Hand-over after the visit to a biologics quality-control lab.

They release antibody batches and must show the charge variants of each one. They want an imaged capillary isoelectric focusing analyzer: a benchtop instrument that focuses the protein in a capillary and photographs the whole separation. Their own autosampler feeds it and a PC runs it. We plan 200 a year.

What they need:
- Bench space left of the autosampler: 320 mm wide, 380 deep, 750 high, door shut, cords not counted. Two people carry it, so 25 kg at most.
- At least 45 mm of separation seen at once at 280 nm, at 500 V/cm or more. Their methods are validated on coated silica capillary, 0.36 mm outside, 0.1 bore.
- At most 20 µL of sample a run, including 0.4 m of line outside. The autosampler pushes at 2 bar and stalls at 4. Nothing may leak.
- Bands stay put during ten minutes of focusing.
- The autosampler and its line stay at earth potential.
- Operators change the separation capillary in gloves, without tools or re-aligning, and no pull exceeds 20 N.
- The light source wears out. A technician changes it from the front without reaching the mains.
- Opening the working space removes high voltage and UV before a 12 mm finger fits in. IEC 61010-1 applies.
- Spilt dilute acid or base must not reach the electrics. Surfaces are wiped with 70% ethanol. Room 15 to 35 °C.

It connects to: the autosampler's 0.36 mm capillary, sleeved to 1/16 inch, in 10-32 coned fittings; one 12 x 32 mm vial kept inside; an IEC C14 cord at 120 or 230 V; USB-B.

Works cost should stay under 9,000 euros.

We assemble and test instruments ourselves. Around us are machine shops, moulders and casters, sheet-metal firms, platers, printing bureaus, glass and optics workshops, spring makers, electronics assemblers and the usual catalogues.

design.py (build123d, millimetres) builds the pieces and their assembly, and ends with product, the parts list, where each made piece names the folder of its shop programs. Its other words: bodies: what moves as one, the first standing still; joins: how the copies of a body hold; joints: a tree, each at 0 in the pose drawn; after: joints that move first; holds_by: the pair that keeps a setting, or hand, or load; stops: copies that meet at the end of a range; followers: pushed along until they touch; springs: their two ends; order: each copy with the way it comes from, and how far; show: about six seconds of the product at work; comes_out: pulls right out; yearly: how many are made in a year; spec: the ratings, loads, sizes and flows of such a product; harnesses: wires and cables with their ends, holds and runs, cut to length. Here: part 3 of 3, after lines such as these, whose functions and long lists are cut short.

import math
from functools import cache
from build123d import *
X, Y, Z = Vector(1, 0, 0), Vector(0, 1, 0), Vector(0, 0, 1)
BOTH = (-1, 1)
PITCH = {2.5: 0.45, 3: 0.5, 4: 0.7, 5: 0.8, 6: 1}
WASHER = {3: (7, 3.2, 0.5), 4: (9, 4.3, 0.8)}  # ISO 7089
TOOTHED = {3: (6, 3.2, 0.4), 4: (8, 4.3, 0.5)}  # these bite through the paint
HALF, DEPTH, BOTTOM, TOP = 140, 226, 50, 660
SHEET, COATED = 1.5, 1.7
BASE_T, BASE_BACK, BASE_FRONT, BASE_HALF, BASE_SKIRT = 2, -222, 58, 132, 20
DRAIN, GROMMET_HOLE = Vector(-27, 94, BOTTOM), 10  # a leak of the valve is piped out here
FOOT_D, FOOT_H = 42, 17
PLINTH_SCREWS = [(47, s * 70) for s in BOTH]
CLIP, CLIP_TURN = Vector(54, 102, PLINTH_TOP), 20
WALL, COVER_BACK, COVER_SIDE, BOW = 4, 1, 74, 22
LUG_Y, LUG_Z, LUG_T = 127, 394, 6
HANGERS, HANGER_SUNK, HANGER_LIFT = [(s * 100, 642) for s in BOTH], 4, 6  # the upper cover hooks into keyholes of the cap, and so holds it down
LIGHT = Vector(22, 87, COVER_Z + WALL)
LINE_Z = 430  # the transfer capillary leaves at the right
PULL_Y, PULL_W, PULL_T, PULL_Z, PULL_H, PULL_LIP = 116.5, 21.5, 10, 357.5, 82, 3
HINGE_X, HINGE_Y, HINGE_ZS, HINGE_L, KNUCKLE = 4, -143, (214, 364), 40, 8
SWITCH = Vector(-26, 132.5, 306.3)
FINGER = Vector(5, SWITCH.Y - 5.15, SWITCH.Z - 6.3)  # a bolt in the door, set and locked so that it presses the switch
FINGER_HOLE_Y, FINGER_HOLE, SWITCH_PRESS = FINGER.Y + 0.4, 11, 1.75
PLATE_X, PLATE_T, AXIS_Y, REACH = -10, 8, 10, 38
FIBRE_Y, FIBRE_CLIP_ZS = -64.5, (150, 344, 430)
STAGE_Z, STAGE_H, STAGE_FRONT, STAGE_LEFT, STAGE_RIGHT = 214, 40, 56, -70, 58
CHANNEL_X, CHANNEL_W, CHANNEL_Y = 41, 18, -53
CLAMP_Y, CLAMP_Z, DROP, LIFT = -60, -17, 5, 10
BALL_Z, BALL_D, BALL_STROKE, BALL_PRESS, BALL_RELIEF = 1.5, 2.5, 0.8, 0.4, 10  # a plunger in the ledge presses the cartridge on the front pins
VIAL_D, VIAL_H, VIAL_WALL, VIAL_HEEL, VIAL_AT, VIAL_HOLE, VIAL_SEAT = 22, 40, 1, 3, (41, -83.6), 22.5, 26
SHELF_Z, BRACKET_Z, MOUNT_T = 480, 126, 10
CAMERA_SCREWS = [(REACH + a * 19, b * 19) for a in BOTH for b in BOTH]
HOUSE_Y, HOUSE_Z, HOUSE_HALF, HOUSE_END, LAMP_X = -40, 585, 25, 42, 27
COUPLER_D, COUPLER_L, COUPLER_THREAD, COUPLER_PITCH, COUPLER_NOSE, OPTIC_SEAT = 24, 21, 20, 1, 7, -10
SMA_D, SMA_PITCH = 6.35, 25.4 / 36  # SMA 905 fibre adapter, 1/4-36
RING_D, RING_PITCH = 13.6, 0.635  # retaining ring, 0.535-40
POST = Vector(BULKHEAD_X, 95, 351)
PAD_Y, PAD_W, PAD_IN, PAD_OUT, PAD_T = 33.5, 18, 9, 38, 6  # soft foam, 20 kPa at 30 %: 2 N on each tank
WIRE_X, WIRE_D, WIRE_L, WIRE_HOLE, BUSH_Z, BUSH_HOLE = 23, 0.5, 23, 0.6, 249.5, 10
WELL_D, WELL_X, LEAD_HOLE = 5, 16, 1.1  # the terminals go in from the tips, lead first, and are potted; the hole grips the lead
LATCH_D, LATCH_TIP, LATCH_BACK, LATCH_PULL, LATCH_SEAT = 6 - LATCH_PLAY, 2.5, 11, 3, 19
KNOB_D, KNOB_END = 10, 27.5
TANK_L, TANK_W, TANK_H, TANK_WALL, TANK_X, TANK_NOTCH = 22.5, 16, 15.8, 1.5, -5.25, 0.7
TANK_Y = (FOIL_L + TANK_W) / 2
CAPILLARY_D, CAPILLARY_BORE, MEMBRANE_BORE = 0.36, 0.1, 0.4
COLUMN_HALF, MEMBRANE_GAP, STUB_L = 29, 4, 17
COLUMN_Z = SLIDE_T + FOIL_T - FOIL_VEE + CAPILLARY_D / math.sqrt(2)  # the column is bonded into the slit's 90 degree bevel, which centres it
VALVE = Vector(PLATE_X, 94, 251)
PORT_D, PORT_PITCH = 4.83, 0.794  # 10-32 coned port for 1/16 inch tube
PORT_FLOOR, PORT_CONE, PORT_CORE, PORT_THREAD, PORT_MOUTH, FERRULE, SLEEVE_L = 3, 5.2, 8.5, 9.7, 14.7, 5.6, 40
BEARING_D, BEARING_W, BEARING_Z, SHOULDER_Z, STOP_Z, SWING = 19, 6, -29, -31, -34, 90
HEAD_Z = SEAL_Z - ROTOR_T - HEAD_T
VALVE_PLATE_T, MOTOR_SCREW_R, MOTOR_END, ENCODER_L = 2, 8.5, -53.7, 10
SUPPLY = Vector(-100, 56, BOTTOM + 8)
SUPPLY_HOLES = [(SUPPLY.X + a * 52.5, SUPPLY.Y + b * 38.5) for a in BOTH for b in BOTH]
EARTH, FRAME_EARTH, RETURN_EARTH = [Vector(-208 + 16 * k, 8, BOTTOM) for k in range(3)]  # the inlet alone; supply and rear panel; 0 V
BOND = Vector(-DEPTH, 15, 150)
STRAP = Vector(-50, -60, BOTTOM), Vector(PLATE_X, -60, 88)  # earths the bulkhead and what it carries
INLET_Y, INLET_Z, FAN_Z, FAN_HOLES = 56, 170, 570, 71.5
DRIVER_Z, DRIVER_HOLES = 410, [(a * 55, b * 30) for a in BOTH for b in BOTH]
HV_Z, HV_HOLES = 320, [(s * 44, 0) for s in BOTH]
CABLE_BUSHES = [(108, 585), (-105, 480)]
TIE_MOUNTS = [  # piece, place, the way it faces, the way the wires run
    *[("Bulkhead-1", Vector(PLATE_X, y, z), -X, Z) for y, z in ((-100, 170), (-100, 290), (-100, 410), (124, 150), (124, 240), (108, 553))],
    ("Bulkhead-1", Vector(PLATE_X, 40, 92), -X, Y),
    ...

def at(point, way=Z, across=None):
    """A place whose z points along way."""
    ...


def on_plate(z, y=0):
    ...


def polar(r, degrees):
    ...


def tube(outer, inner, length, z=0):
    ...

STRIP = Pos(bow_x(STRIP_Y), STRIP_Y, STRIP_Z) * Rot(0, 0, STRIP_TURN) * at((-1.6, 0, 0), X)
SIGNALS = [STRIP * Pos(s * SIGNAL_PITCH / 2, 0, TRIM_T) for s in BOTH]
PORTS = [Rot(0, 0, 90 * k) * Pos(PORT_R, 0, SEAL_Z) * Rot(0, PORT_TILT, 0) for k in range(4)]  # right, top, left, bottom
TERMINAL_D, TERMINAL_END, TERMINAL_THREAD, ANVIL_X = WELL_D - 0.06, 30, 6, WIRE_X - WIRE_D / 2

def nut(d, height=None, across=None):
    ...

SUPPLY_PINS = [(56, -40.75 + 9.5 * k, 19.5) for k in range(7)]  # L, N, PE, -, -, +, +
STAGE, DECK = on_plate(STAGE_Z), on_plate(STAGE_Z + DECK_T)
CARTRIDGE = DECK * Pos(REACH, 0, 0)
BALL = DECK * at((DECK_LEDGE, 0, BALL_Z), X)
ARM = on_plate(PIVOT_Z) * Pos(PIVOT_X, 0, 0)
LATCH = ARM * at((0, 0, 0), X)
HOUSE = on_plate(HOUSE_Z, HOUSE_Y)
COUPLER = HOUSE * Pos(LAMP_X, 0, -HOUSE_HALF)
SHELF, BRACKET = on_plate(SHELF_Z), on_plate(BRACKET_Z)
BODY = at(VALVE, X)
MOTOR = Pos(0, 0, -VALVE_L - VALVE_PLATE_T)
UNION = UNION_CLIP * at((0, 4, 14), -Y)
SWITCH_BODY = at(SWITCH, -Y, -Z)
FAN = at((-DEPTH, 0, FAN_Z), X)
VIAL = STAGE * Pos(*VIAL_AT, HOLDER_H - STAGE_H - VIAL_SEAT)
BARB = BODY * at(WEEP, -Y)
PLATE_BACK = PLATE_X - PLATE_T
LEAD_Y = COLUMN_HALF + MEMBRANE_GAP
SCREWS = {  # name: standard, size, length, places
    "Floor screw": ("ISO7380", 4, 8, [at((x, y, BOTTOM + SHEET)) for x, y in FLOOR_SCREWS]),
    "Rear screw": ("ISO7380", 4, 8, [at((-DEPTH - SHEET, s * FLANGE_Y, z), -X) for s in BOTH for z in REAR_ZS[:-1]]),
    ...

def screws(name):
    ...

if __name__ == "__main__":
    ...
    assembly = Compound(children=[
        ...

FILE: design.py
        *[SHELF * at((x, y, -MOUNT_T), -Z) * tube(*WASHER[3]) for x, y in CAMERA_SCREWS],  # Camera washer
        *[at((LUG_T, s * LUG_Y, LUG_Z), X) * tube(*WASHER[4]) for s in BOTH],  # Lug washer
        *[at((x, y, BOTTOM - BASE_T), -Z) * tube(*TOOTHED[3]) for x, y in PLINTH_SCREWS],  # Plinth washer
        at(CLIP - SHEET * Z, -Z) * tube(*TOOTHED[4]),  # Clip washer-1
        at(CLIP - (SHEET + TOOTHED[4][2]) * Z, -Z) * nut(4),  # Clip nut-1
        *screws("Floor screw"),  # Floor screw
        *screws("Rear screw"),  # Rear screw
        *screws("Cap screw"),  # Cap screw
        *screws("Plate screw"),  # Plate screw
        *screws("Clip screw"),  # Clip screw
        *screws("Mount screw"),  # Mount screw
        *screws("Pivot screw"),  # Pivot screw
        *screws("Hood screw"),  # Hood screw
        *screws("Module screw"),  # Module screw
        *screws("Deck screw"),  # Deck screw
        *screws("Stage cover screw"),  # Stage cover screw
        *screws("Camera screw"),  # Camera screw
        *screws("Lamp screw"),  # Lamp screw
        *screws("Post screw"),  # Post screw
        *screws("Stator screw"),  # Stator screw
        *screws("Body screw"),  # Body screw
        *screws("Motor screw"),  # Motor screw
        *screws("Valve screw"),  # Valve screw
        *screws("Stop screw"),  # Stop screw
        *screws("Switch screw"),  # Switch screw
        *screws("Supply screw"),  # Supply screw
        *screws("Board screw"),  # Board screw
        *screws("Fan screw"),  # Fan screw
        *screws("Ear screw"),  # Ear screw
        *screws("Plinth screw"),  # Plinth screw
        *screws("Lug screw"),  # Lug screw
        *screws("Inlet screw"),  # Inlet screw
        *screws("Grille screw"),  # Grille screw
        *screws("Panel screw"),  # Panel screw
        *screws("Pull screw"),  # Pull screw
        *screws("Hinge screw"),  # Hinge screw
        *screws("Leaf screw"),  # Leaf screw
        *screws("Strike screw"),  # Strike screw
        *screws("Bracket screw"),  # Bracket screw
        *screws("Catch screw"),  # Catch screw
    ])


def made(material, finish, *names, **more):
    return {name: {"folder": name.lower().replace(" ", "_"), "material": material, "finish": finish, **more} for name in names}


def standard(bought, *names, **more):
    return {name: {"bought": bought, **more} for name in names}


def unit(bought, material, finish, grams, *threads, **more):
    return {"bought": bought, "material": material, "finish": finish, "grams": grams, **({"threads": list(threads)} if threads else {}), **more}


def xyz(place):
    return [round(c, 3) for c in (place.position if isinstance(place, Location) else Vector(place))]


def way_of(place):
    return xyz(Plane(place).z_dir)


def thread(male, d, z0, z1, pitch=None, place=Location()):
    return {"male": male, "d": d, "pitch": pitch or PITCH[d], "from": xyz(place * Pos(0, 0, z0)), "to": xyz(place * Pos(0, 0, z1))}


def copies(name, count=None, first=1):
    return [f"{name}-{n}" for n in range(first, first + (count or len(SCREWS[name][-1])))]


def one(*names):
    return [f"{name}-1" for name in names]


def joined(how, these, *others):
    """Each of these to the one other, or to the others in turn."""
    return [[this, others[n % len(others)], how] for n, this in enumerate(these)]


def put(what, way=Z, travel=30, then=None):
    """then: a further move that leads out of the cabinet."""
    move = {"path": [xyz(Vector(way) * travel), xyz(then)]} if then else {"from": xyz(way), "travel": travel}
    return {"put": [what] if isinstance(what, str) else what, **move}


def screw_in(*names, then=None):
    return [put(copies(name), way_of(SCREWS[name][-1][0]), SCREWS[name][2] + 1, then) for name in names]


def group(name, first, steps, *way_in):
    return [{"group": name, "steps": [{"put": [first]}, *steps]}, put(f"@{name}", *way_in)]


BLUE, GREY, ANODISED, BEIGE = "#4674b0 paint", "#454442 paint", "black anodised aluminium", "#d8ccb4 plastic"
STAINLESS = "stainless steel"
A2 = {"material": "stainless steel A2", "finish": STAINLESS}
FOOT, HINGE = "levelling foot M6 x 30 with locking patch, base 42 with rubber sole, 80 kg", "friction hinge 40 x 40 with loose pin, stainless, 0.3 N m, for M3"
CATCH_UNIT = "light magnetic catch 50 x 15, strike plate 40 x 12, 1.2 kg"
BALL_UNIT = "ball plunger M4 x 9, slot, stainless, acetal ball, 4 to 9 N, with locking patch"
SWITCH_UNIT = "snap-action microswitch V3, plunger, 5 A 250 V, tabs 4.8"
MOTOR_UNIT = "planetary gear motor 22 mm, 12 V, 90 rpm, 0.25 N m, with Hall encoder"
FAN_UNIT = "axial fan 80 x 80 x 25, 12 V, 64 m3/h"
SIGNAL_UNIT = "panel indicator lamp 8 mm, LED, 12 V DC, green"
CLIP_UNIT = "spring clip for 8 mm tube, stainless strip 0.3, on an M4 x 8 stud"
SILICA = "fused silica capillary 0.36 x 0.1"
FITTING_THREAD = thread(True, PORT_D, 10.7, 19.5, PORT_PITCH)
ARM_GRIP = ARM * Pos(PAD_OUT - 4, -PAD_Y, 0)
OPEN = {"door": 110}
RAISED = {**OPEN, "latch": LATCH_PULL, "arm": 90}


def end(on, by, point, out, **more):
    return {"on": on, "by": by, "at": xyz(point), "out": xyz(out), **more}


def plug(ref, **more):
    return {"board": "Control board-1", "ref": ref, **more}


def tie(n, bundle):
    _, place, face, along = TIE_MOUNTS[n - 1]
    return {"tie": f"Tie mount-{n}", "at": xyz(place + face * (4.5 + bundle / 2)), "along": xyz(along)}


def supply_end(by, **pins):
    places = {name: xyz(at(SUPPLY, Z, -X) * Pos(*SUPPLY_PINS[k][:2], 17)) for name, k in pins.items()}
    return end("Power supply-1", by, sum(map(Vector, places.values()), Vector()) / len(pins), -X, pins=places, row=[0, 0, 1])


def tip(place, length=33):
    return place * Pos(0, 0, length)


def act(name, joint, start, stop, grip, point, by, curve, hold="Base-1"):
    return {"act": name, "joint": joint, "from": start, "to": stop, "grip": grip, "at": xyz(point), "hold": hold, "by": by, "curve": curve, "source": "worked"}


def earth_steps(n, way):
    return [put(f"Earth stud-{n}", -way, 16), *[put(copy, way, 15) for copy in (f"Earth nut-{2 * n - 1}", f"Toothed washer-{n}", f"Earth nut-{2 * n}")]]


def side_steps(s):
    n = s > 0
    nuts = copies("Front nut", 3, 8) if n else copies("Front nut", 7)
    return [put(copies("Side stud", 10, 1 + 10 * n), s * Y, 12), put(copies("Rear nut", 4, 1 + 4 * n), X, 5), put([f"Lug nut-{1 + n}", *nuts], -X, 5)]


INLET_TABS = {name: [24 - DEPTH - SHEET, INLET_Y + y, INLET_Z + z] for name, y, z in (("L", 7, 14), ("N", -7, 14), ("PE", 0, -11.5))}
HV_BOX, DRIVER_BOX = Vector(PLATE_BACK - 10, AXIS_Y, HV_Z), Vector(PLATE_BACK - 18, AXIS_Y, DRIVER_Z)
MOTOR_BACK = BODY * MOTOR * Pos(0, 0, MOTOR_END - ENCODER_L)
FRONT_PLUG, LAMP_PLUG = (30, -85, 470), (25, 72, HOUSE_Z)
LAMP_WIRES = (1, "ANODE", "red", 0.3), (2, "HEATER", "blue", 4), (3, "CATHODE", "black", 4)
HARNESSES = [
    {"name": "Mains", "after": "@rear",  # connected while the rear panel is still held a hand's width off
     "ends": {"inlet": end("Mains inlet-1", "spade 4.8", (24 - DEPTH - SHEET, INLET_Y, INLET_Z), X, pins=INLET_TABS),
              "supply": supply_end("ring M4", L=0, N=1, PE=2), "earth": end("Earth stud-1", "ring M4", EARTH + 3.2 * Z, Y, row=[0, 0, 1]),
              "frame": end("Earth stud-5", "ring M4", FRAME_EARTH + 3.2 * Z, Y, row=[0, 0, 1]), "bond": end("Earth stud-2", "ring M4", BOND + 3.2 * X, -Z, row=[1, 0, 0])},
     "holds": {"y": {"at": [-205, 40, 115], "along": [0, 0, 1]}, "t": tie(14, 5)},
     "runs": [{"via": ["inlet", 110, [-165, 50, 150], "y", 70, [-204, 36, 75], "t", 62, "supply"], "cover": "sleeve"},
              ["y", 90, [-210, 44, 70], "earth"], ["y", 80, [-197, 44, 70], "frame"], ["y", 105, [-208, 27, 90], "bond"]],
     "wires": [["L", "inlet.L", "supply.L", "0.75 mm2 brown", 0.5], ["N", "inlet.N", "supply.N", "0.75 mm2 blue", 0.5],
               *[["PE", *ends, "0.75 mm2 green-yellow"] for ends in (("inlet.PE", "earth.1"), ("frame.1", "supply.PE"), ("frame.1", "bond.1"))]]},
    {"name": "Earth strap", "after": "@bulkhead",
     "ends": {"base": end("Earth stud-3", "ring M4", STRAP[0] + 3.2 * Z, -Y, row=[0, 0, 1]), "bulkhead": end("Earth stud-4", "ring M4", STRAP[1] - 3.2 * X, -Y, row=[-1, 0, 0])},
     "runs": [["base", 120, [-33, -105, 72], "bulkhead"]],
     "wires": [["PE", "base.1", "bulkhead.1", "0.75 mm2 green-yellow"]]},
    {"name": "Main", "after": "@bulkhead",
     "ends": {"supply": supply_end("fork", minus=3, ground=4, plus=5, power=6), "power": plug("J1"), "control": plug("J3"), "video": plug("J4"), "lamps": plug("J5"),
              "earth": end("Earth stud-6", "ring M4", RETURN_EARTH + 3.2 * Z, Y, row=[0, 0, 1]),
              "hv": end("HV module-1", "JST XH 4", HV_BOX + (0, -38, 0), -Y, row=[0, 0, 1]),
              "driver": end("Lamp driver-1", "JST VH 4", DRIVER_BOX + (0, -49, 25), -Y, row=[0, 0, 1]),
              "camera": end("Camera-1", "JST PH 6", SHELF * Pos(REACH, -24, 20), -Y, row=[1, 0, 0]),
              "front": {"by": "JST SM 6", "mates": "Front.plug", "at": FRONT_PLUG, "out": [0, 0, 1], "row": [1, 0, 0]}},
     "holds": {"y1": {"at": [-150, -15, 115], "along": [1, -1, 0]}, "y2": {"at": [-105, -65, 125], "along": [1, -0.5, 0]}, "t1": tie(1, 8), "t2": tie(2, 8), "t3": tie(3, 8),
               "y3": {"at": [2, -105, 480], "along": [1, 0, 0]}},
     "runs": [{"via": ["earth", 55, [-180, 46, 64], "supply", 105, [-176, 36, 98], "y1"], "cover": "sleeve"}, ["power", 45, "y1"], ["y1", 75, "y2"], ["control", 65, "y2"], ["video", 100, "y2"], ["lamps", 75, "y2"],
              {"via": ["y2", 120, "t1", 121, "t2", 121, "t3"], "cover": "braid"}, ["t2", 90, "hv"], ["t3", 75, "driver"],
              ["t3", 110, [-35, -103, 465], "y3"], ["y3", 100, "camera"], ["y3", 55, "front"]],
     "wires": [["VIN", "supply.power", "power.1", "AWG20 red", 1], ["GND", "supply.ground", "power.2", "AWG20 black", 1],
               ["VIN", "supply.plus", "driver.1", "AWG18 red", 3.5], ["GND", "supply.minus", "driver.2", "AWG18 black", 3.5],
               ["GND>PE", "supply.ground", "earth.1", "0.75 mm2 green-yellow"],  # earths the 12 V side and the high voltage's return
               ["SAFE", "control.5", "driver.3", "AWG22 orange", 0.01], ["ENABLE", "control.6", "driver.4", "AWG22 white", 0.01],
               *[[net, f"control.{n}", f"hv.{n}", f"AWG26 {colour}", 0.2] for n, net, colour in ((1, "HV_FEED", "orange"), (2, "GND", "black"), (3, "SET", "blue"), (4, "MON", "yellow"))],
               *[[net, f"video.{n}", f"camera.{n}", f"AWG26 {colour}", 0.15] for n, net, colour in ((1, "+12V", "red"), (2, "GND", "black"), (3, "CLK", "green"), (4, "START", "blue"))],
               *[[net, f"lamps.{n}", f"front.{n}", f"AWG26 {'red' if n % 2 else 'grey'}", 0.06] for n, net in enumerate(("+12V", "READY-", "+12V", "BUSY-", "+12V", "LIGHT-"), 1)]],
     "cables": [{"kind": "1x0.14 screened cable", "d": 2.9, "from": "video", "to": "camera", "cores": [["VIDEO", "5", "5", "white", 0.001], ["RETURN", "6", "6", "screen", 0.001]]}]},
    {"name": "Front", "after": "Chamber light-1",
     "ends": {"plug": {"by": "JST SM 6", "mates": "Main.front", "at": FRONT_PLUG, "out": [0, 0, -1], "row": [1, 0, 0]},
              **{f"lamp{n}": end(f"Signal lamp-{n}", "lead", tip(place, -18), -Vector(way_of(place))) for n, place in enumerate(SIGNALS, 1)},
              "light": end("Chamber light-1", "lead", LIGHT + (9, -15, 1.5), X)},
     "holds": {"y": {"at": [32, -90, 425], "along": [0, 0, 1]}, "t1": tie(11, 2), "t2": tie(12, 2)},
     "runs": [["plug", 40, "y"], ["y", 50, "lamp1"], ["y", 45, "lamp2"], ["y", 65, "t1", 76, "t2", 65, "light"]],
     "wires": [wire for n, (net, load) in enumerate((("READY-", "lamp1"), ("BUSY-", "lamp2"), ("LIGHT-", "light"))) for wire in
               (["+12V", f"plug.{2 * n + 1}", f"{load}.1", "AWG26 red", 0.06], [net, f"plug.{2 * n + 2}", f"{load}.2", "AWG26 grey", 0.06])]},

    {"name": "Valve", "after": "@bulkhead",
     "ends": {"board": plug("J7"), "motor": end("Valve motor-1", "JST PH 6", MOTOR_BACK, -X, row=[0, 0, 1]),
              "common": end("Door switch-1", "spade 4.8", SWITCH_BODY * Pos(-9, -8, 5.15), -X), "contact": end("Door switch-1", "spade 4.8", SWITCH_BODY * Pos(14, -1.5, 5.15), -Z)},
     "holds": {"floor": tie(13, 5), "t0": tie(7, 5), "t1": tie(4, 5), "t2": tie(5, 5), "t3": {"tie": "Valve motor-1", "at": xyz(VALVE + (-80, 13, 0)), "along": [1, 0, 0]}},
     "runs": [{"via": ["board", 95, [-105, -36, 88], "floor", 115, [-25, -10, 75], "t0", 120, "t1", 91, "t2"], "cover": "sleeve"}, ["t2", 45, "contact"], ["t2", 130, [-75, 125, 295], "common"],
              ["t2", 95, [-45, 122, 262], "t3", 85, [-138, 104, 251], "motor"]],
     "wires": [["M+", "board.1", "motor.1", "AWG24 red", 0.3], ["M-", "board.2", "motor.2", "AWG24 black", 0.3],
               *[[net, f"board.{n + 2}", f"motor.{n}", f"AWG26 {colour}", 0.01] for n, net, colour in ((3, "+5V", "violet"), (4, "GND", "grey"), (5, "HALL_A", "yellow"), (6, "HALL_B", "white"))],
               ["+12V", "board.3", "common.1", "AWG22 red", 0.2], ["SAFE", "board.4", "contact.1", "AWG22 orange", 0.2]]},
    {"name": "Lamp", "after": "@bulkhead",
     "ends": {"driver": end("Lamp driver-1", "JST VH 3", DRIVER_BOX + (0, 49, 25), Y, row=[0, 0, 1]),
              "socket": {"by": "Mini-Fit 3", "mates": "Lamp lead.plug", "at": LAMP_PLUG, "out": [0, 1, 0], "row": [0, 0, 1]}},
     "holds": {"t": tie(6, 4)},
     "runs": [["driver", 147, "t", 100, [-19, 108, 578], [-9, *CABLE_BUSHES[0]], [18, 104, HOUSE_Z], "socket"]],
     "wires": [[net, f"driver.{n}", f"socket.{n}", f"AWG20 PTFE {colour}", amps] for n, net, colour, amps in LAMP_WIRES]},
    {"name": "Lamp lead", "after": "@bulkhead",  # the lamp is changed from the front, with only the upper cover unhooked
     "ends": {"lamp": end("UV lamp-1", "lead", HOUSE * Pos(LAMP_X, HOUSE_END + 14, 0), Y),
              "plug": {"by": "Mini-Fit 3", "mates": "Lamp.socket", "at": LAMP_PLUG, "out": [0, -1, 0], "row": [0, 0, 1]}},
     "runs": [["lamp", 38, "plug"]],
     "wires": [[net, f"plug.{n}", f"lamp.{n}", f"AWG20 PTFE {colour}", amps] for n, net, colour, amps in LAMP_WIRES]},
    # The cathode takes the high voltage, so that inlet, valve and autosampler stay at earth.
    *[{"name": f"{name} lead", "after": "Pivot screw-1",  # it comes with the arm, soldered and potted on the bench; here it is only tied and plugged
       "ends": {"module": end("HV module-1", "bullet", HV_BOX + (-10, s * 30, -8), -X, keyed="one male, one female"), "arm": end(f"Terminal-{n}", "solder", ARM * Pos(WELL_X, s * PAD_Y, 0), -X)},
       "holds": {"t": tie(14 + n, 1.2), "pot": {"by": "Electrode arm-1", "at": xyz(ARM * Pos(PAD_IN + 1, s * PAD_Y, 0)), "along": [1, 0, 0]}},
       "runs": [["module", 62, [-50, AXIS_Y + s * PAD_Y, 298], "t", 65, [-30, AXIS_Y + s * PAD_Y, 256], [PLATE_BACK, AXIS_Y + s * PAD_Y, BUSH_Z], "pot", 5, "arm"]],
       "wires": [[name, "module.1", "arm.1", f"AWG26 silicone 5 kV {colour}", 0.001]]} for n, s, name, colour in ((1, -1, "Cathode", "black"), (2, 1, "Anode", "red"))],
    {"name": "Fan", "after": "@rear",
     "ends": {"fan": end("Fan-1", "lead", (2 - DEPTH, -28, FAN_Z - 40), -Z), "board": plug("J6")},
     "holds": {"t1": tie(8, 2), "t2": tie(9, 2), "t3": tie(10, 2)},
     "runs": [["fan", 95, "t1", 146, "t2", 146, "t3", 135, [-180, -85, 115], "board"]],
     "wires": [["+12V", "board.1", "fan.1", "AWG26 red", 0.15], ["GND", "board.2", "fan.2", "AWG26 black", 0.15]]},
    {"name": "Light guide", "after": "@bulkhead",  # its thin fibres stand at 125 MPa in the tightest bend
     "ends": {"lamp": end("Fibre adapter-1", "SMA", tip(COUPLER, -COUPLER_L - 8), -Z), "stage": end("Fibre adapter-2", "SMA", BRACKET * Pos(REACH, 0, -MOUNT_T - 8), -Z)},
     "holds": {f"c{n}": {"by": f"Fibre clip-{n}", "at": xyz(on_plate(z) * Pos(SHEET + 2.7, FIBRE_Y, 0)), "along": [0, 0, 1]} for n, z in enumerate(FIBRE_CLIP_ZS, 1)},
     "runs": [["lamp", 100, "c3", 86, "c2", 194, "c1", 180, [11, -22, 58], "stage"]],
     "cables": [{"kind": "UV quartz fibre bundle 0.8, of 0.1 fibres, NA 0.3, black", "d": 3, "from": "lamp", "to": "stage"}]},
    # Ahead of the column all lines have its bore, so that one dose of sample fills it
    {"name": "Inlet tube", "after": "@union",  # it passes through both nuts to the ports' floors
     "ends": {"valve": end("Tube nut-2", "fitting", tip(BODY * PORTS[3]), way_of(BODY * PORTS[3])), "union": end("Tube nut-3", "fitting", tip(UNION), way_of(UNION))},
     "runs": [["valve", 165, [58, 70, 222], [72, 35, 208], "union"]],
     "cables": [{"kind": f"FEP hose 1.6x{CAPILLARY_BORE}, white", "d": 1.6, "from": "valve", "to": "union"}]},
    # The cartridge's two lines are stretched over its capillary stubs and leave with it; the inlet line's end is first opened hot to the outlet line's bore of 0.25
    {"name": "Inlet line", "after": "@cartridge",
     "ends": {"union": end("Inlet union-1", "fitting", tip(UNION, -4), -Vector(way_of(UNION))), "cartridge": end("Inlet capillary-1", "fitting", CARTRIDGE * Pos(0, LEAD_Y + STUB_L, COLUMN_Z), Y)},
     "runs": [["union", 105, [40, 124, 205], [26, 95, 224], "cartridge"]],
     "cables": [{"kind": f"FEP hose 0.8x{CAPILLARY_BORE}, white", "d": 0.8, "from": "union", "to": "cartridge"}]},
    {"name": "Outlet line", "after": "@cartridge",
     "ends": {"cartridge": end("Outlet capillary-1", "fitting", CARTRIDGE * Pos(0, -LEAD_Y - STUB_L, COLUMN_Z), -Y), "vial": {"by": "open", "body": "vial", "at": xyz(tip(VIAL, VIAL_H / 2)), "out": [0, 0, 1]}},
     "runs": [["cartridge", 85, [30, -65, 242], xyz(tip(VIAL, VIAL_H)), "vial"]],
     "cables": [{"kind": "FEP hose, white", "d": 0.8, "from": "cartridge", "to": "vial"}]},
    {"name": "Leak drain", "after": "@bulkhead",
     "ends": {"valve": end("Drain barb-1", "fitting", tip(BARB, 12), -Z), "bench": {"by": "open", "at": xyz(DRAIN - 15 * Z), "out": [0, 0, 1]}},
     "holds": {"floor": {"by": "Drain grommet-1", "at": xyz(DRAIN - BASE_T / 2 * Z), "along": [0, 0, 1]}},
     "runs": [["valve", 176, "floor", 14, "bench"]],
     "cables": [{"kind": "silicone hose 6x4, white", "d": 6, "from": "valve", "to": "bench"}]},
    {"name": "Transfer line", "after": "@bulkhead",
     "ends": {"valve": end("Tubing sleeve-1", "fitting", tip(BODY * PORTS[0], PORT_FLOOR + SLEEVE_L), way_of(BODY * PORTS[0])), "sampler": {"by": "open", "at": [3, HALF + 3, LINE_Z], "out": [0, -1, 0]}},
     "runs": [["valve", 250, [48, 120, 280], [4, POST.Y, POST.Z - 20], [4, POST.Y, POST.Z + 20], [3, 100, 415], "sampler"]],
     "cables": [{"kind": "orange capillary hose", "d": 0.8, "from": "valve", "to": "sampler"}]},
]

product = {
    "name": "Imaged capillary isoelectric focusing analyzer",
    "yearly": 200,
    "pieces": {
        **made("steel DC01", GREY, "Left side", "Right side", "Rear panel", "Plinth", "Rim"),
        **made("steel DC01", BLUE, "Top cap"),
        **made("steel DC01", "black paint", "Base", "Bulkhead", "Hood"),
        **made("stainless steel 304", STAINLESS, "Catch bracket", "Valve plate", "Signal strip", "Nameplate"),
        **made("aluminium 5052-H32", ANODISED, "Stage cover"),
        **made("cast polyurethane", BLUE, "Upper cover", "Door"),
        **made("cast polyurethane", GREY, "Grille", "Door panel"),
        **made("aluminium 6061-T6", ANODISED, "Optical plate", "Stage", "Vial holder", "Camera shelf", "Fibre bracket", "Valve body", "Sill"),
        **made("aluminium 6061-T6", ANODISED, "Lamp house", threads=[thread(False, COUPLER_THREAD, -HOUSE_HALF, -16, COUPLER_PITCH, Pos(LAMP_X, 0, 0))]),
        **made("aluminium 6061-T6", ANODISED, "Coupler", threads=[thread(True, COUPLER_THREAD, 2, COUPLER_NOSE, COUPLER_PITCH)]),
        **made("aluminium 6061-T6", "aluminium", "Door pull", "Guide post"),
        **made("stainless steel 303", STAINLESS, "Pivot block", "Valve shaft", "Stop collar", "Latch knob"),
        **made("phosphor bronze", "bronze", "Latch pin"),
        **made("acetal (POM)", "black plastic", "Deck"),
        **made("PEEK", "black plastic", "Electrode arm"),
        **made("PEEK", "black plastic", "Stator", threads=[thread(False, PORT_D, PORT_THREAD, PORT_MOUTH, PORT_PITCH, port) for port in PORTS]),
        **made("PEEK", BEIGE, "Rotor seal"),
        **made("PSU", "clear", "Tank"),
        **made("brass C360", "gold", "Terminal", threads=[thread(False, 3, TERMINAL_END, TERMINAL_END - TERMINAL_THREAD)]),
        **made("foam", "#c8c8c8 foam", "Foam pad"),
        **made("stainless steel 304", STAINLESS, "Latch spring", "Valve spring"),
        **made("borosilicate glass 3.3", "clear", "Waste vial"),
        **made("quartz glass", "clear", "Cartridge plate"),
        **made("FR4", "green plastic", "Control board"),
        **{name: {"bought": f"{kind} {'' if kind == 'TAPPING' else 'M'}{d}x{length}", "finish": STAINLESS} for name, (kind, d, length, _) in SCREWS.items()},
        **standard("ISO4017 M4x25", "Switch finger"),
        **standard("ISO4032 M4", "Stud nut", "Earth nut", "Finger nut", "Clip nut"),
        **standard("ISO10511 M4", "Fan nut"),
        **standard("ISO10511 M3", "Catch nut", "Inlet nut"),
        **standard("ISO7089 M3", "Camera washer"),
        **standard("ISO7089 M4", "Lug washer"),
        **standard("CLINCH M6", "Foot nut"),
        **standard("CLINCH M4", "Floor nut", "Rear nut", "Lug nut"),
        **standard("CLINCH M3", "Front nut", "Plinth nut"),
        **standard("STUD M4x10", "Side stud", finish=GREY),
        **standard("STUD M4x10", "Valve stud", finish="black paint"),
        **standard("STUD M4x15", "Earth stud"),
        **standard("STANDOFF M3x10", "Board standoff"),
        **standard("STANDOFF M3x6", "Switch standoff"),
        **standard("ISO2338 2x6", "Drive pin", **A2),
        **standard("ISO2338 3x20", "Latch stem", **A2),
        **standard("ISO2338 3x12", "Mount dowel", "Lamp pin", **A2),
        **standard("bullet-nose dowel pin 3 x 16, A2", "Front pin", grams=0.9, **A2),
        **standard("bullet-nose dowel pin 3 x 20, A2", "Key pin", grams=1.1, **A2),
        **standard("BEARING 698", "Bearing outer ring", "Bearing inner ring"),
        **dict.fromkeys(("Toothed washer", "Clip washer"), unit("toothed lock washer DIN 6797 A, M4", "spring steel", "zinc steel", 0.1)),
        "Plinth washer": unit("toothed lock washer DIN 6797 A, M3", "spring steel", "zinc steel", 0.05),
        "Supply spacer": unit("aluminium round spacer M3 x 8, plain, outside 6", "aluminium", "aluminium", 0.4),
        "Finger insert": unit("blind moulding insert M4 x 9, knurled", "brass", "brass", 1.2, thread(False, 4, 0, 8)),
        **dict.fromkeys(("Cover insert", "Door insert"), unit("blind moulding insert M3 x 9, knurled", "brass", "brass", 0.9, thread(False, 3, 0, 8))),
        **dict.fromkeys(("Shoulder screw", "Hanger screw"), unit("shoulder screw 4 x 6, M3, stainless, with locking patch", "stainless steel A2", STAINLESS, 1.7, thread(True, 3, -1.5, -7))),
        "Electrode screw": unit("set screw with dog point ISO 4028 M3 x 6, A4", "stainless steel 316", STAINLESS, 0.2, thread(True, 3, 2, 6)),
        "Ball plunger": unit(BALL_UNIT, "stainless steel 303", STAINLESS, 0.7, thread(True, 4, -9, 0)),
        "Plunger ball": unit(BALL_UNIT, "acetal (POM)", BEIGE, 0.01),
        "Clamp screw": unit("slotted cheese head screw M4 x 12, brass", "brass", "brass", 2, thread(True, 4, 0, -12)),
        "Valve standoff": unit("hexagon standoff M4 x 40, female-female, 7 across flats, brass", "brass", "brass", 13, thread(False, 4, 0, 10), thread(False, 4, 40, 30)),
        "Foot pad": unit(FOOT, "pa6", "#dcdcd8 plastic", 26),
        "Foot sole": unit(FOOT, "rubber", "#b4b4b0 rubber", 2),
        "Foot spindle": unit(FOOT, "zinc steel", "zinc steel", 60, thread(True, 6, FOOT_H + 10, BOTTOM + 6)),
        "Fixed leaf": unit(HINGE, "stainless steel 304", STAINLESS, 10),
        "Hinge pin": unit(HINGE, "stainless steel 303", STAINLESS, 6),
        "Door leaf": unit(HINGE, "stainless steel 304", STAINLESS, 13),
        "Magnetic catch": unit(CATCH_UNIT, "polystyrene, with a ferrite magnet", "white plastic", 14),
        "Strike": unit(CATCH_UNIT, "zinc steel", "zinc steel", 4),
        "Door switch": unit(SWITCH_UNIT, "pbt", "black plastic", 6),
        "Switch plunger": unit(SWITCH_UNIT, "pbt", "red plastic", 0.1),
        "Valve gearbox": unit(MOTOR_UNIT, "steel and zinc", "steel", 32, *[thread(False, 2.5, 0, -4, place=Pos(*polar(MOTOR_SCREW_R, 45 + 90 * k))) for k in range(4)]),
        "Valve motor": unit(MOTOR_UNIT, "zinc steel", "zinc steel", 48),
        "Motor shaft": unit(MOTOR_UNIT, "steel C45", "steel", 2),
        "Fan": unit(FAN_UNIT, "pbt, glass-filled", "black plastic", 44),
        "Fan rotor": unit(FAN_UNIT, "pbt, glass-filled", "dark grey plastic", 30),
        "Tube nut": unit("finger-tight fitting 10-32 for 1/16 inch tube, PEEK", "PEEK", BEIGE, 1.3, FITTING_THREAD),
        "Port plug": unit("finger-tight plug 10-32, PEEK", "PEEK", BEIGE, 1.4, FITTING_THREAD),
        "Tubing sleeve": unit("tubing sleeve 1/16 inch x 40 for 0.36 mm capillary, FEP", "FEP", "#9fd8a8 plastic", 0.2),
        "Inlet union": unit("union 10-32 port to 1/32 inch tube, stainless steel 316", "stainless steel 316", STAINLESS, 6.4, thread(False, PORT_D, PORT_THREAD, PORT_MOUTH, PORT_PITCH)),
        "Clip stud": unit(CLIP_UNIT, "stainless steel 304", STAINLESS, 4.2, thread(True, 4, 0, -8)),
        "Union clip": unit(CLIP_UNIT, "stainless steel 304", STAINLESS, 0.3, flexible=True),
        "Drain barb": unit("hose barb M5 for a 4 mm bore, polypropylene", "PP", "white plastic", 0.4, thread(True, 5, 0, -4.5)),
        "Drain grommet": unit("rubber grommet for a 10 mm hole, 2 mm panel, bore 6", "rubber", "black rubber", 0.5),
        "Column capillary": unit(f"{SILICA}, fluorocarbon-coated, {2 * COLUMN_HALF} long", "quartz glass", "clear", 0.01, flexible=True),
        **dict.fromkeys(("Inlet capillary", "Outlet capillary"), unit(f"{SILICA}, polyimide-clad, {STUB_L} long", "quartz glass", "#b87a28 plastic", 0.01, flexible=True)),
        "Membrane": unit("hollow dialysis fibre 0.6 x 0.4, 6 kDa", "cellulose", "white plastic", 0.01),
        "Slit": unit("optical air slit 0.1 x 50, bevelled 90 degrees, in blackened foil 0.3", "stainless steel 304", "blackened steel", 1.7),
        "Electrode": {"bought": f"platinum wire {WIRE_D} x {WIRE_L}", "material": "platinum", "finish": "silver"},
        "Stage lens": unit("plano-convex lens, UV fused silica, f 85, 58 x 14", "quartz glass", "clear", 18),
        "Condenser lens": unit("plano-convex lens, UV fused silica, 12.7 mm, f 20", "quartz glass", "clear", 0.8),
        "Lens spacer": unit("lens spacer 12.7 x 11 x 5", "aluminium", ANODISED, 0.4),
        "Fibre window": unit("window, UV fused silica, 12.7 x 1", "quartz glass", "clear", 0.3),
        "Filter": unit("bandpass filter 280 nm, 12.7 x 3", "quartz glass", "clear", 0.9),
        "Retaining ring": unit("lens retaining ring 0.535-40", "aluminium", ANODISED, 0.3, thread(True, RING_D, 0, 2, RING_PITCH)),
        "Fibre adapter": unit("SMA 905 fibre adapter, 1/4-36", "stainless steel 303", STAINLESS, 2.3, thread(True, SMA_D, 0, 4, SMA_PITCH)),
        "Camera": unit("UV line-scan camera, 1024 pixels of 0.025 x 0.5 mm, C-mount, video 0 to 4 V, 12 V 1.5 W", "aluminium", ANODISED, 130, thread(False, 25.4, 0, 5, 0.794), *[thread(False, 3, 0, 6, place=Pos(x - REACH, y)) for x, y in CAMERA_SCREWS]),
        "Objective": unit("UV quartz objective 60 mm f/2.8, focusing to 1:2, C-mount", "aluminium", ANODISED, 150, thread(True, 25.4, 0, 4, 0.794)),
        "UV lamp": unit("deuterium lamp 30 W, on a pre-aligned flange, with plug", "quartz glass", "clear", 45),
        "Lamp driver": unit("deuterium lamp supply, 12 V in, 300 mA out, 40 W, with enable input", "aluminium", "aluminium", 280),
        "HV module": unit("high-voltage module 0 to -5 kV, 0.2 mA, 12 V 2 W, with output sockets, bleeder and current monitor in its earthed return", "potted pbt", "black plastic", 95),
        "Power supply": unit("enclosed power supply 12 V 100 W, 8.5 A, 129 x 97 x 30, for 100 to 240 V mains", "aluminium", "aluminium", 340, *[thread(False, 3, 0, 2, place=Pos(x - SUPPLY.X, y - SUPPLY.Y)) for x, y in SUPPLY_HOLES]),
        "Mains inlet": unit("IEC appliance inlet with switch and fuse, C14, 10 A, screwed, fuse T 2 A", "pa6", "black plastic", 29),
        "Signal lamp": unit(SIGNAL_UNIT, "brass, chrome-plated", "chrome", 5, thread(True, 8, 0, -14, 0.75)),
        "Signal lamp nut": unit(SIGNAL_UNIT, "brass", "chrome", 0.6, thread(False, 8, 0, 2, 0.75)),
        "Chamber light": unit("self-adhesive LED light module, white, 12 V 0.7 W", "pc", "white plastic", 6),
        "Fibre clip": unit("nylon P-clip 3 mm, 10 wide, M4, black", "pa6", "black plastic", 0.5, flexible=True),
        "Cable bush": unit("snap bushing for a 20 mm hole, panel to 1.7 mm, nylon", "pa6", "black plastic", 0.8, flexible=True),
        "Lead bush": unit("snap bushing for a 10 mm hole, 8 mm panel, nylon", "pa6", "black plastic", 0.6, flexible=True),
        "Tie mount": unit("self-adhesive cable tie mount 19 x 19", "pa6", "white plastic", 0.7),
    },
    "bodies": {
        "frame": one("Base"),
        "door": one("Door", "Door panel", "Door pull", "Strike", "Switch finger", "Finger nut", "Finger insert") + copies("Door leaf", 2) + copies("Door insert", 6) + copies("Panel screw") + copies("Pull screw") + copies("Leaf screw") + copies("Strike screw"),
        "plunger": one("Switch plunger"),
        "ball": one("Plunger ball"),
        "arm": one("Electrode arm") + copies("Foam pad", 2) + copies("Terminal", 2) + copies("Electrode", 2) + copies("Electrode screw", 2),
        "latch": one("Latch pin", "Latch stem", "Latch knob"),
        "cartridge": one("Cartridge plate", "Slit", "Column capillary", "Inlet capillary", "Outlet capillary") + copies("Tank", 2) + copies("Membrane", 2),
        "holder": one("Vial holder"),
        "clamp": one("Clamp screw"),
        "vial": one("Waste vial"),
        "nut": ["Tube nut-3"],
        "rotor": one("Valve shaft", "Rotor seal", "Stop collar", "Stop screw", "Motor shaft", "Bearing inner ring") + copies("Drive pin", 3),
        "fan": one("Fan rotor"),
    },
    # The stop screw and the motor's screws are also set with thread locker
    "joins": [
        *joined("press", copies("Foot nut", 4) + copies("Floor nut", 4) + copies("Board standoff", 4), "Base-1"),
        *joined("press", side_steps(-1)[0]["put"] + side_steps(-1)[1]["put"] + side_steps(-1)[2]["put"], "Left side-1"),
        *joined("press", side_steps(1)[0]["put"] + side_steps(1)[1]["put"] + side_steps(1)[2]["put"], "Right side-1"),
        *joined("press", copies("Valve stud", 2) + copies("Switch standoff", 2), "Bulkhead-1"),
        *joined("press", copies("Plinth nut", 2), "Plinth-1"),
        *joined("press", copies("Earth stud", 6), *one("Base", "Rear panel", "Base", "Bulkhead", "Base", "Base")),
        ["Rim-1", "Plinth-1", "weld"],
        *joined("press", copies("Front pin", 2) + one("Key pin"), "Deck-1"),
        *joined("press", copies("Drive pin", 3), "Valve shaft-1"),
        *joined("press", copies("Mount dowel", 6) + one("Lamp pin"), *one("Stage", "Stage", "Camera shelf", "Camera shelf", "Fibre bracket", "Fibre bracket", "Lamp house")),
        ["Bearing outer ring-1", "Valve body-1", "press"],
        *joined("press", one("Latch pin", "Latch knob"), "Latch stem-1"),
        *joined("overmould", one("Upper cover") * 2, *copies("Cover insert", 2)),
        *joined("overmould", one("Door") * 7, *copies("Door insert", 6), "Finger insert-1"),
        *joined("snap", copies("Cable bush", 2), "Bulkhead-1"),
        *joined("snap", copies("Lead bush", 2), "Optical plate-1"),
        *joined("snap", one("Drain grommet", "Inlet union"), *one("Base", "Union clip")),
        *joined("glue", copies("Tie mount", len(TIE_MOUNTS)), *[mount[0] for mount in TIE_MOUNTS]),
        *joined("glue", one("Nameplate", "Chamber light", "Stage lens", "Fibre window"), *one("Grille", "Upper cover", "Stage", "Fibre bracket")),
        *joined("glue", copies("Foam pad", 2) + copies("Terminal", 2), "Electrode arm-1"),
        *joined("glue", copies("Tank", 2) + one("Slit"), "Cartridge plate-1"),
        ["Column capillary-1", "Slit-1", "glue"],
        ["Sill-1", "Base-1", "glue"],  # silicone, which also closes the gaps at its ends once the sides stand
        *joined("glue", one("Outlet capillary", "Inlet capillary"), *copies("Tank", 2)),
        *joined("glue", copies("Membrane", 2) * 2, *one("Column capillary", "Column capillary", "Outlet capillary", "Inlet capillary")),
        ["Tubing sleeve-1", "Tube nut-1", "crimp"],  # the port's cone closes the nut's ferrule on it, and lets go when the nut is undone
    ],
    "joints": [
        {"name": "door", "type": "hinge", "on": "frame", "moves": "door", "at": [HINGE_X, HINGE_Y, 0], "axis": [0, 0, -1], "range": [0, 184], "holds_by": one("Door leaf", "Fixed leaf")},  # shut, the magnetic catch holds it too
        {"name": "interlock", "type": "slide", "on": "frame", "moves": "plunger", "at": [SWITCH.X + 9, FINGER.Y, FINGER.Z], "axis": [1, 0, 0], "range": [-0.45, SWITCH_PRESS]},
        {"name": "arm", "type": "hinge", "on": "frame", "moves": "arm", "at": xyz(ARM), "axis": [0, -1, 0], "range": [0, 90], "after": {**OPEN, "latch": LATCH_PULL}, "holds_by": one("Latch pin", "Pivot block")},
        {"name": "latch", "type": "slide", "on": "arm", "moves": "latch", "at": xyz(ARM), "axis": [1, 0, 0], "range": [0, LATCH_PULL], "after": OPEN},
        # Lifted clear of pins and ledge, the cartridge is drawn out forwards
        {"name": "cartridge", "type": "slide", "on": "frame", "moves": "cartridge", "at": xyz(CARTRIDGE), "axis": [0, 0, 1], "range": [0, 12], "after": RAISED, "comes_out": True, "holds_by": one("Plunger ball", "Cartridge plate")},
        {"name": "ball", "type": "slide", "on": "frame", "moves": "ball", "at": xyz(BALL), "axis": [1, 0, 0], "range": [BALL_PRESS - BALL_STROKE, BALL_PRESS]},
        {"name": "holder", "type": "slide", "on": "frame", "moves": "holder", "at": xyz(STAGE * Pos(CHANNEL_X, CLAMP_Y, CLAMP_Z)), "axis": [0, 0, 1], "range": [-DROP, LIFT], "after": {**OPEN, "clamp": 180}, "holds_by": one("Clamp screw", "Stage")},
        {"name": "clamp", "type": "screw", "on": "holder", "moves": "clamp", "at": xyz(STAGE * Pos(STAGE_FRONT, CLAMP_Y, CLAMP_Z)), "axis": [1, 0, 0], "pitch": PITCH[4], "range": [0, 3240], "after": OPEN, "comes_out": True},
        {"name": "vial", "type": "slide", "on": "holder", "moves": "vial", "at": xyz(STAGE * Pos(*VIAL_AT)), "axis": [0, 0, 1], "range": [0, 30], "after": OPEN, "comes_out": True, "holds_by": "hand"},
        # The valve's four fittings unscrew like this one, and a loosened nut turns freely on its tube
        {"name": "nut", "type": "screw", "on": "frame", "moves": "nut", "at": xyz(UNION), "axis": way_of(UNION), "pitch": PORT_PITCH, "range": [0, 1800], "after": OPEN, "comes_out": True},
        {"name": "valve", "type": "hinge", "on": "frame", "moves": "rotor", "at": xyz(VALVE), "axis": [1, 0, 0], "range": [0, SWING], "holds_by": one("Rotor seal", "Stator")},
        {"name": "fan", "type": "hinge", "on": "frame", "moves": "fan", "at": xyz(FAN), "axis": [1, 0, 0]},
    ],
    "stops": [
        {"joint": "door", "at": 0, "between": one("Strike", "Magnetic catch")},
        {"joint": "arm", "at": 90, "between": one("Electrode arm", "Optical plate")},
        {"joint": "latch", "at": LATCH_PULL, "between": one("Latch pin", "Electrode arm")},
        *[{"joint": "valve", "at": end, "between": one("Stop screw", "Valve body")} for end in (0, SWING)],
    ],
    "followers": [{"joint": "interlock", "between": one("Switch plunger", "Switch finger"), "toward": 1}, {"joint": "ball", "between": one("Plunger ball", "Cartridge plate"), "toward": 1}],
    "springs": [{"copy": "Latch spring-1", "from": ["latch", xyz(LATCH * Pos(0, 0, LATCH_BACK))], "to": ["arm", xyz(LATCH * Pos(0, 0, LATCH_SEAT))]},
                {"copy": "Valve spring-1", "from": ["rotor", xyz(tip(BODY, BEARING_Z + BEARING_W))], "to": ["rotor", xyz(tip(BODY, HEAD_Z))]}],
    # Clinch parts go in and the rim is welded before the powder coat, and the covers are cast round their inserts; here all go into finished pieces
    "order": [
        {"put": one("Base")},
        put(copies("Foot nut", 4) + copies("Floor nut", 4) + copies("Board standoff", 4), -Z, 16),
        *[step for n in (1, 3, 5, 6) for step in earth_steps(n, Z)],
        *[put([f"Foot spindle-{n}", f"Foot pad-{n}", f"Foot sole-{n}"], -Z) for n in range(1, 5)],
        put(copies("Supply spacer", 4) + copies("Tie mount", 2, 13) + one("Drain grommet", "Sill")),
        put(one("Power supply", "Control board")),
        *screw_in("Supply screw", "Board screw"),
        *group("bulkhead", "Bulkhead-1", [
            put(copies("Valve stud", 2) + copies("Cable bush", 2), X, 12),
            put(copies("Switch standoff", 2), Y, 8),
            *earth_steps(4, -X),
            put(copies("Tie mount", 7) + copies("Valve standoff", 2), -X, 12),
            put(one("Door switch", "Switch plunger"), -Y, 12),
            put("Guide post-1", X, 12),
            *screw_in("Switch screw", "Post screw"),
            *group("optics", "Optical plate-1", [
                put(copies("Lead bush", 2), X, 15),
                *group("shelf", "Camera shelf-1", [put(copies("Mount dowel", 2, 3), -X, 8)], X, 10),
                put(copies("Mount screw", 4, 3), -X, 17),
                *group("bracket", "Fibre bracket-1", [put(copies("Mount dowel", 2, 5), -X, 8), put("Fibre window-1", Z, 5)], X, 10),
                put(copies("Mount screw", 2, 7), -X, 17),
                put(one("Lamp driver", "HV module") + copies("Tie mount", 2, 15), -X, 10),
                *screw_in("Module screw"),
                *group("camera", "Camera-1", [put("Objective-1", -Z, 6)], Z, 110),
                *[put(copies("Camera washer", 4)[n::2], -Z, 5, s * 30 * Y) for n, s in enumerate(BOTH)],
                *screw_in("Camera screw"),
                put("Hood-1", X, 60),
                *screw_in("Hood screw")], -X, 100),
            put("Fibre adapter-2", -Z, 8, 30 * X),
            put(copies("Fibre clip", 3), X, 10),
            *screw_in("Plate screw", "Clip screw"),
            *group("lamp", "Lamp house-1", [
                *group("coupler", "Coupler-1", [*map(put, ("Filter-1", "Condenser lens-1", "Lens spacer-1", "Condenser lens-2", "Retaining ring-1")), put("Fibre adapter-1", -Z, 8)], -Z, 10),
                put("Lamp pin-1", Y, 8),
                put("UV lamp-1", Y, 60),
                *screw_in("Lamp screw")], X, 10),
            put(copies("Mount screw", 2, 9), -X, 17),
            *group("stage", "Stage-1", [
                put(copies("Mount dowel", 2), -X, 8),
                put(one("Stage lens", "Vial holder"), Z, 45),
                put("Clamp screw-1", X, 14),
                *group("deck", "Deck-1", [put(copies("Front pin", 2) + one("Key pin"), Z, 12), put(one("Ball plunger", "Plunger ball"), -X, 22)], Z, 15),
                put("Stage cover-1", X, 10),
                *screw_in("Deck screw", "Stage cover screw")], X, 10),
            put(copies("Mount screw", 2), -X, 17),
            *group("valve", "Valve body-1", [
                put(one("Bearing outer ring", "Bearing inner ring"), X, 32),
                put("Valve spring-1", X, 32),
                *group("shaft", "Valve shaft-1", [put(copies("Drive pin", 3), X, 8), put("Rotor seal-1", X, 5)], X, 40),
                put("Stator-1", X, 10),
                *screw_in("Stator screw"),
                put("Stop collar-1", -X, 10),
                put("Drain barb-1", -Z, 8),
                *group("drive", "Valve plate-1", [put(one("Valve gearbox", "Valve motor", "Motor shaft"), -X, 15), *screw_in("Motor screw")], -X, 15),
                *screw_in("Body screw", "Stop screw")], -X, 60),
            *screw_in("Valve screw"),
            *[put(copy, way_of(BODY * port), 15) for copy, port in zip(["Tube nut-1", "Port plug-1", "Port plug-2", "Tube nut-2"], PORTS)],
            put("Tubing sleeve-1", way_of(BODY * PORTS[0]), 32)], Z, 10),
        *group("left side", "Left side-1", [*side_steps(-1), put(copies("Fixed leaf", 2), X, 10), *screw_in("Hinge screw")], -Y, 30),
        *group("right side", "Right side-1", side_steps(1), Y, 30),
        *[put(copies("Floor screw", 2, 1 + 2 * (s > 0)), Z, 70, (-250, -s * 50, 0)) for s in BOTH],
        *[put(copies("Stud nut", 10, 1 + 10 * (s > 0)), -s * Y, 18, -250 * X) for s in BOTH],
        *group("plinth", "Plinth-1", [put("Rim-1", Z, 5), put(copies("Plinth nut", 2), Z, 5), put(one("Clip stud", "Union clip"), Z, 10), put("Clip washer-1", -Z, 10), put("Clip nut-1", -Z, 10)], X, 80),
        put(copies("Plinth washer", 2), -Z, 5),
        *screw_in("Ear screw", "Plinth screw"),
        *group("union", "Inlet union-1", [put("Tube nut-3", way_of(UNION), 12)], Z, 10),
        put("Waste vial-1"),
        *group("cartridge", "Cartridge plate-1", [
            put("Slit-1", Z, 5),
            *group("column", "Column capillary-1", [*[put(f"Membrane-{n}", s * Y, 1) for n, s in zip((1, 2), BOTH)], put("Outlet capillary-1", -Y, 2), put("Inlet capillary-1", Y, 2)], Z, 5),
            put(copies("Tank", 2), Z, 5)], Z, 16),
        *group("arm", "Electrode arm-1", [
            put("Latch spring-1", -X, 15),
            *group("latch", "Latch pin-1", [put("Latch stem-1", X, 5)], -X, 25),
            put("Latch knob-1", X, 8),
            put(copies("Foam pad", 2), -Z, 5),
            put(copies("Terminal", 2), X, 24),
            put(copies("Electrode", 2), -Z, 12),
            put(copies("Electrode screw", 2), X, 16),
            put("Pivot block-1", -X, 15),
            *[put(f"Shoulder screw-{n}", s * Y, 14) for n, s in zip((1, 2), BOTH)]], Z, 20),
        *screw_in("Pivot screw"),
        *group("rear", "Rear panel-1", [
            *earth_steps(2, X),
            put("Mains inlet-1", -X, 35),
            *screw_in("Inlet screw"),
            put(copies("Inlet nut", 2), X, 8),
            put(one("Fan", "Fan rotor") + copies("Tie mount", 3, 8), X, 10),
            *screw_in("Fan screw"),
            *[put(copies("Fan nut", 2, 1 + 2 * (s > 0)), X, 8, s * 20 * Y) for s in BOTH]], -X, 40),
        *screw_in("Rear screw"),
        put("Top cap-1", Z, 35),
        *screw_in("Cap screw"),
        *group("cover", "Upper cover-1", [
            put(copies("Cover insert", 2), -X, 12),
            put(copies("Hanger screw", 2), -X, 14),
            *group("grille", "Grille-1", [put("Nameplate-1", X, 5)], X, 15),
            *screw_in("Grille screw"),
            put("Signal strip-1", way_of(STRIP), 5),
            put(copies("Signal lamp", 2), way_of(STRIP), 20),
            put(copies("Signal lamp nut", 2), -Vector(way_of(STRIP)), 14),
            put(one("Chamber light") + copies("Tie mount", 2, 11), Z, 20, -90 * X)], Z, HANGER_LIFT, 80 * X),
        put(copies("Lug washer", 2), X, 5),
        *screw_in("Lug screw"),
        put("Catch bracket-1", X, 80),
        put(copies("Bracket screw"), X, 80),
        put("Magnetic catch-1", X, 80),
        put(copies("Catch nut", 2), Y),
        *screw_in("Catch screw", then=80 * X),
        *group("door", "Door-1", [
            put(copies("Door insert", 6) + one("Finger insert"), -X, 10),
            *group("finger", "Switch finger-1", [put("Finger nut-1", X, 12)], -X, 8),
            put(one("Door panel", "Door pull"), X, 15),
            put(one("Strike") + copies("Door leaf", 2), -X, 30),
            *screw_in("Panel screw", "Pull screw", "Strike screw", "Leaf screw")], X, 80),
        put(copies("Hinge pin", 2), Z, 42),
    ],
    "harnesses": HARNESSES,
    "spec": {
        "size": [340, 289, TOP], "grams": 20000, "volts": 230, "watts": 70, "range_c": [15, 35], "bar": 5,
        "mates": [["Stator-1", "10-32 port"], ["Tube nut-3", "10-32 fitting"], ["Stage-1", "vial 12x32 hole"], ["Camera-1", "C-mount female"], ["Objective-1", "C-mount male"]],
        "wetted": one("Stator", "Rotor seal", "Inlet union", "Inlet capillary", "Column capillary", "Outlet capillary", "Waste vial", "Tubing sleeve")
                  + copies("Tube nut", 3) + [copy for name in ("Port plug", "Membrane", "Tank", "Electrode") for copy in copies(name, 2)],
        "meets": ["water", "dilute phosphoric acid", "dilute sodium hydroxide"],
        "flows": [{"of": "water", "bar": 5, "in": xyz(tip(BODY * PORTS[0], PORT_FLOOR + 1)), "out": xyz(tip(BODY * PORTS[3], PORT_FLOOR + 1)), "open": {"valve": 0}, "shut": {"valve": SWING}, "bore": 0.4}],
        "work": [{"drive": "valve", "by": "motor", "out": "valve", "travel": SWING, "newtons": 85, "rated": 250}],
        "acts": [
            act("door", "door", 0, 110, "Door pull-1", (COVER_SIDE + PULL_T, HALF - 4, PULL_Z), [one("Magnetic catch", "Strike"), "hinge friction"], [[0, 13], [1, 3], [110, 2]]),
            act("pull the arm's knob", "latch", 0, LATCH_PULL, "Latch knob-1", tip(LATCH, KNOB_END - 1), [*one("Latch spring"), "the pin's friction under the pads' load"],
                [[0, 15], [LATCH_TIP - 0.3, 16], [LATCH_TIP, 3.9], [LATCH_PULL, 4.2]], hold="Electrode arm-1"),
            act("raise the electrode arm", "arm", 6, 90, "Electrode arm-1", ARM_GRIP, [], [[6, 0.2], [90, 0.05]]),  # the pads lift it the first 6 degrees
            act("lift", "cartridge", 0, 12, "Tank-2", CARTRIDGE * Pos(TANK_X, TANK_Y, 12), ["a bought ball plunger"], [[0, 2.8], [1.5, 2.8], [2, 0.2], [12, 0.2]]),
            act("fitting nut", "nut", 0, 1800, "Tube nut-3", tip(UNION, 28), [["Tube nut-3", "Inlet union-1"]], [[0, 200], [30, 10], [1800, 5]], hold="Inlet union-1"),
            act("tube from hole", "vial", 0, 30, "Waste vial-1", VIAL * Pos(VIAL_D / 2, 0, VIAL_H - 6), [], [[0, 0.1], [30, 0.1]]),
            act("loosen the holder's screw with a screwdriver", "clamp", 0, 180, "Clamp screw-1", STAGE * Pos(STAGE_FRONT + 2, CLAMP_Y, CLAMP_Z), [one("Clamp screw", "Stage")], [[0, 300], [20, 10], [180, 5]]),
            act("set the vial's height", "holder", -DROP, LIFT, "Vial holder-1", STAGE * Pos(STAGE_FRONT, VIAL_AT[1], -15), [], [[-DROP, 0.7], [LIFT, 0.7]]),
            act("lower the electrode arm", "arm", 90, 0, "Electrode arm-1", ARM_GRIP, [[f"Foam pad-{n}", f"Tank-{n}"] for n in (1, 2)], [[90, -0.05], [6, -0.2], [0, 3]]),
        ],
    },
    "show": [
        {"move": {"door": 120}, "seconds": 1.2},
        {"light": True, "seconds": 0.3},
        {"move": {"latch": LATCH_PULL}, "seconds": 0.3},
        {"move": {"arm": 90}, "seconds": 0.9},
        {"move": {"arm": 0}, "seconds": 0.9},
        {"move": {"latch": 0}, "seconds": 0.3},
        {"move": {"valve": SWING}, "seconds": 0.5},
        {"move": {"door": 0}, "seconds": 1.2},
        {"move": {"fan": 1440}, "seconds": 0.8, "steady": True},
    ],
}
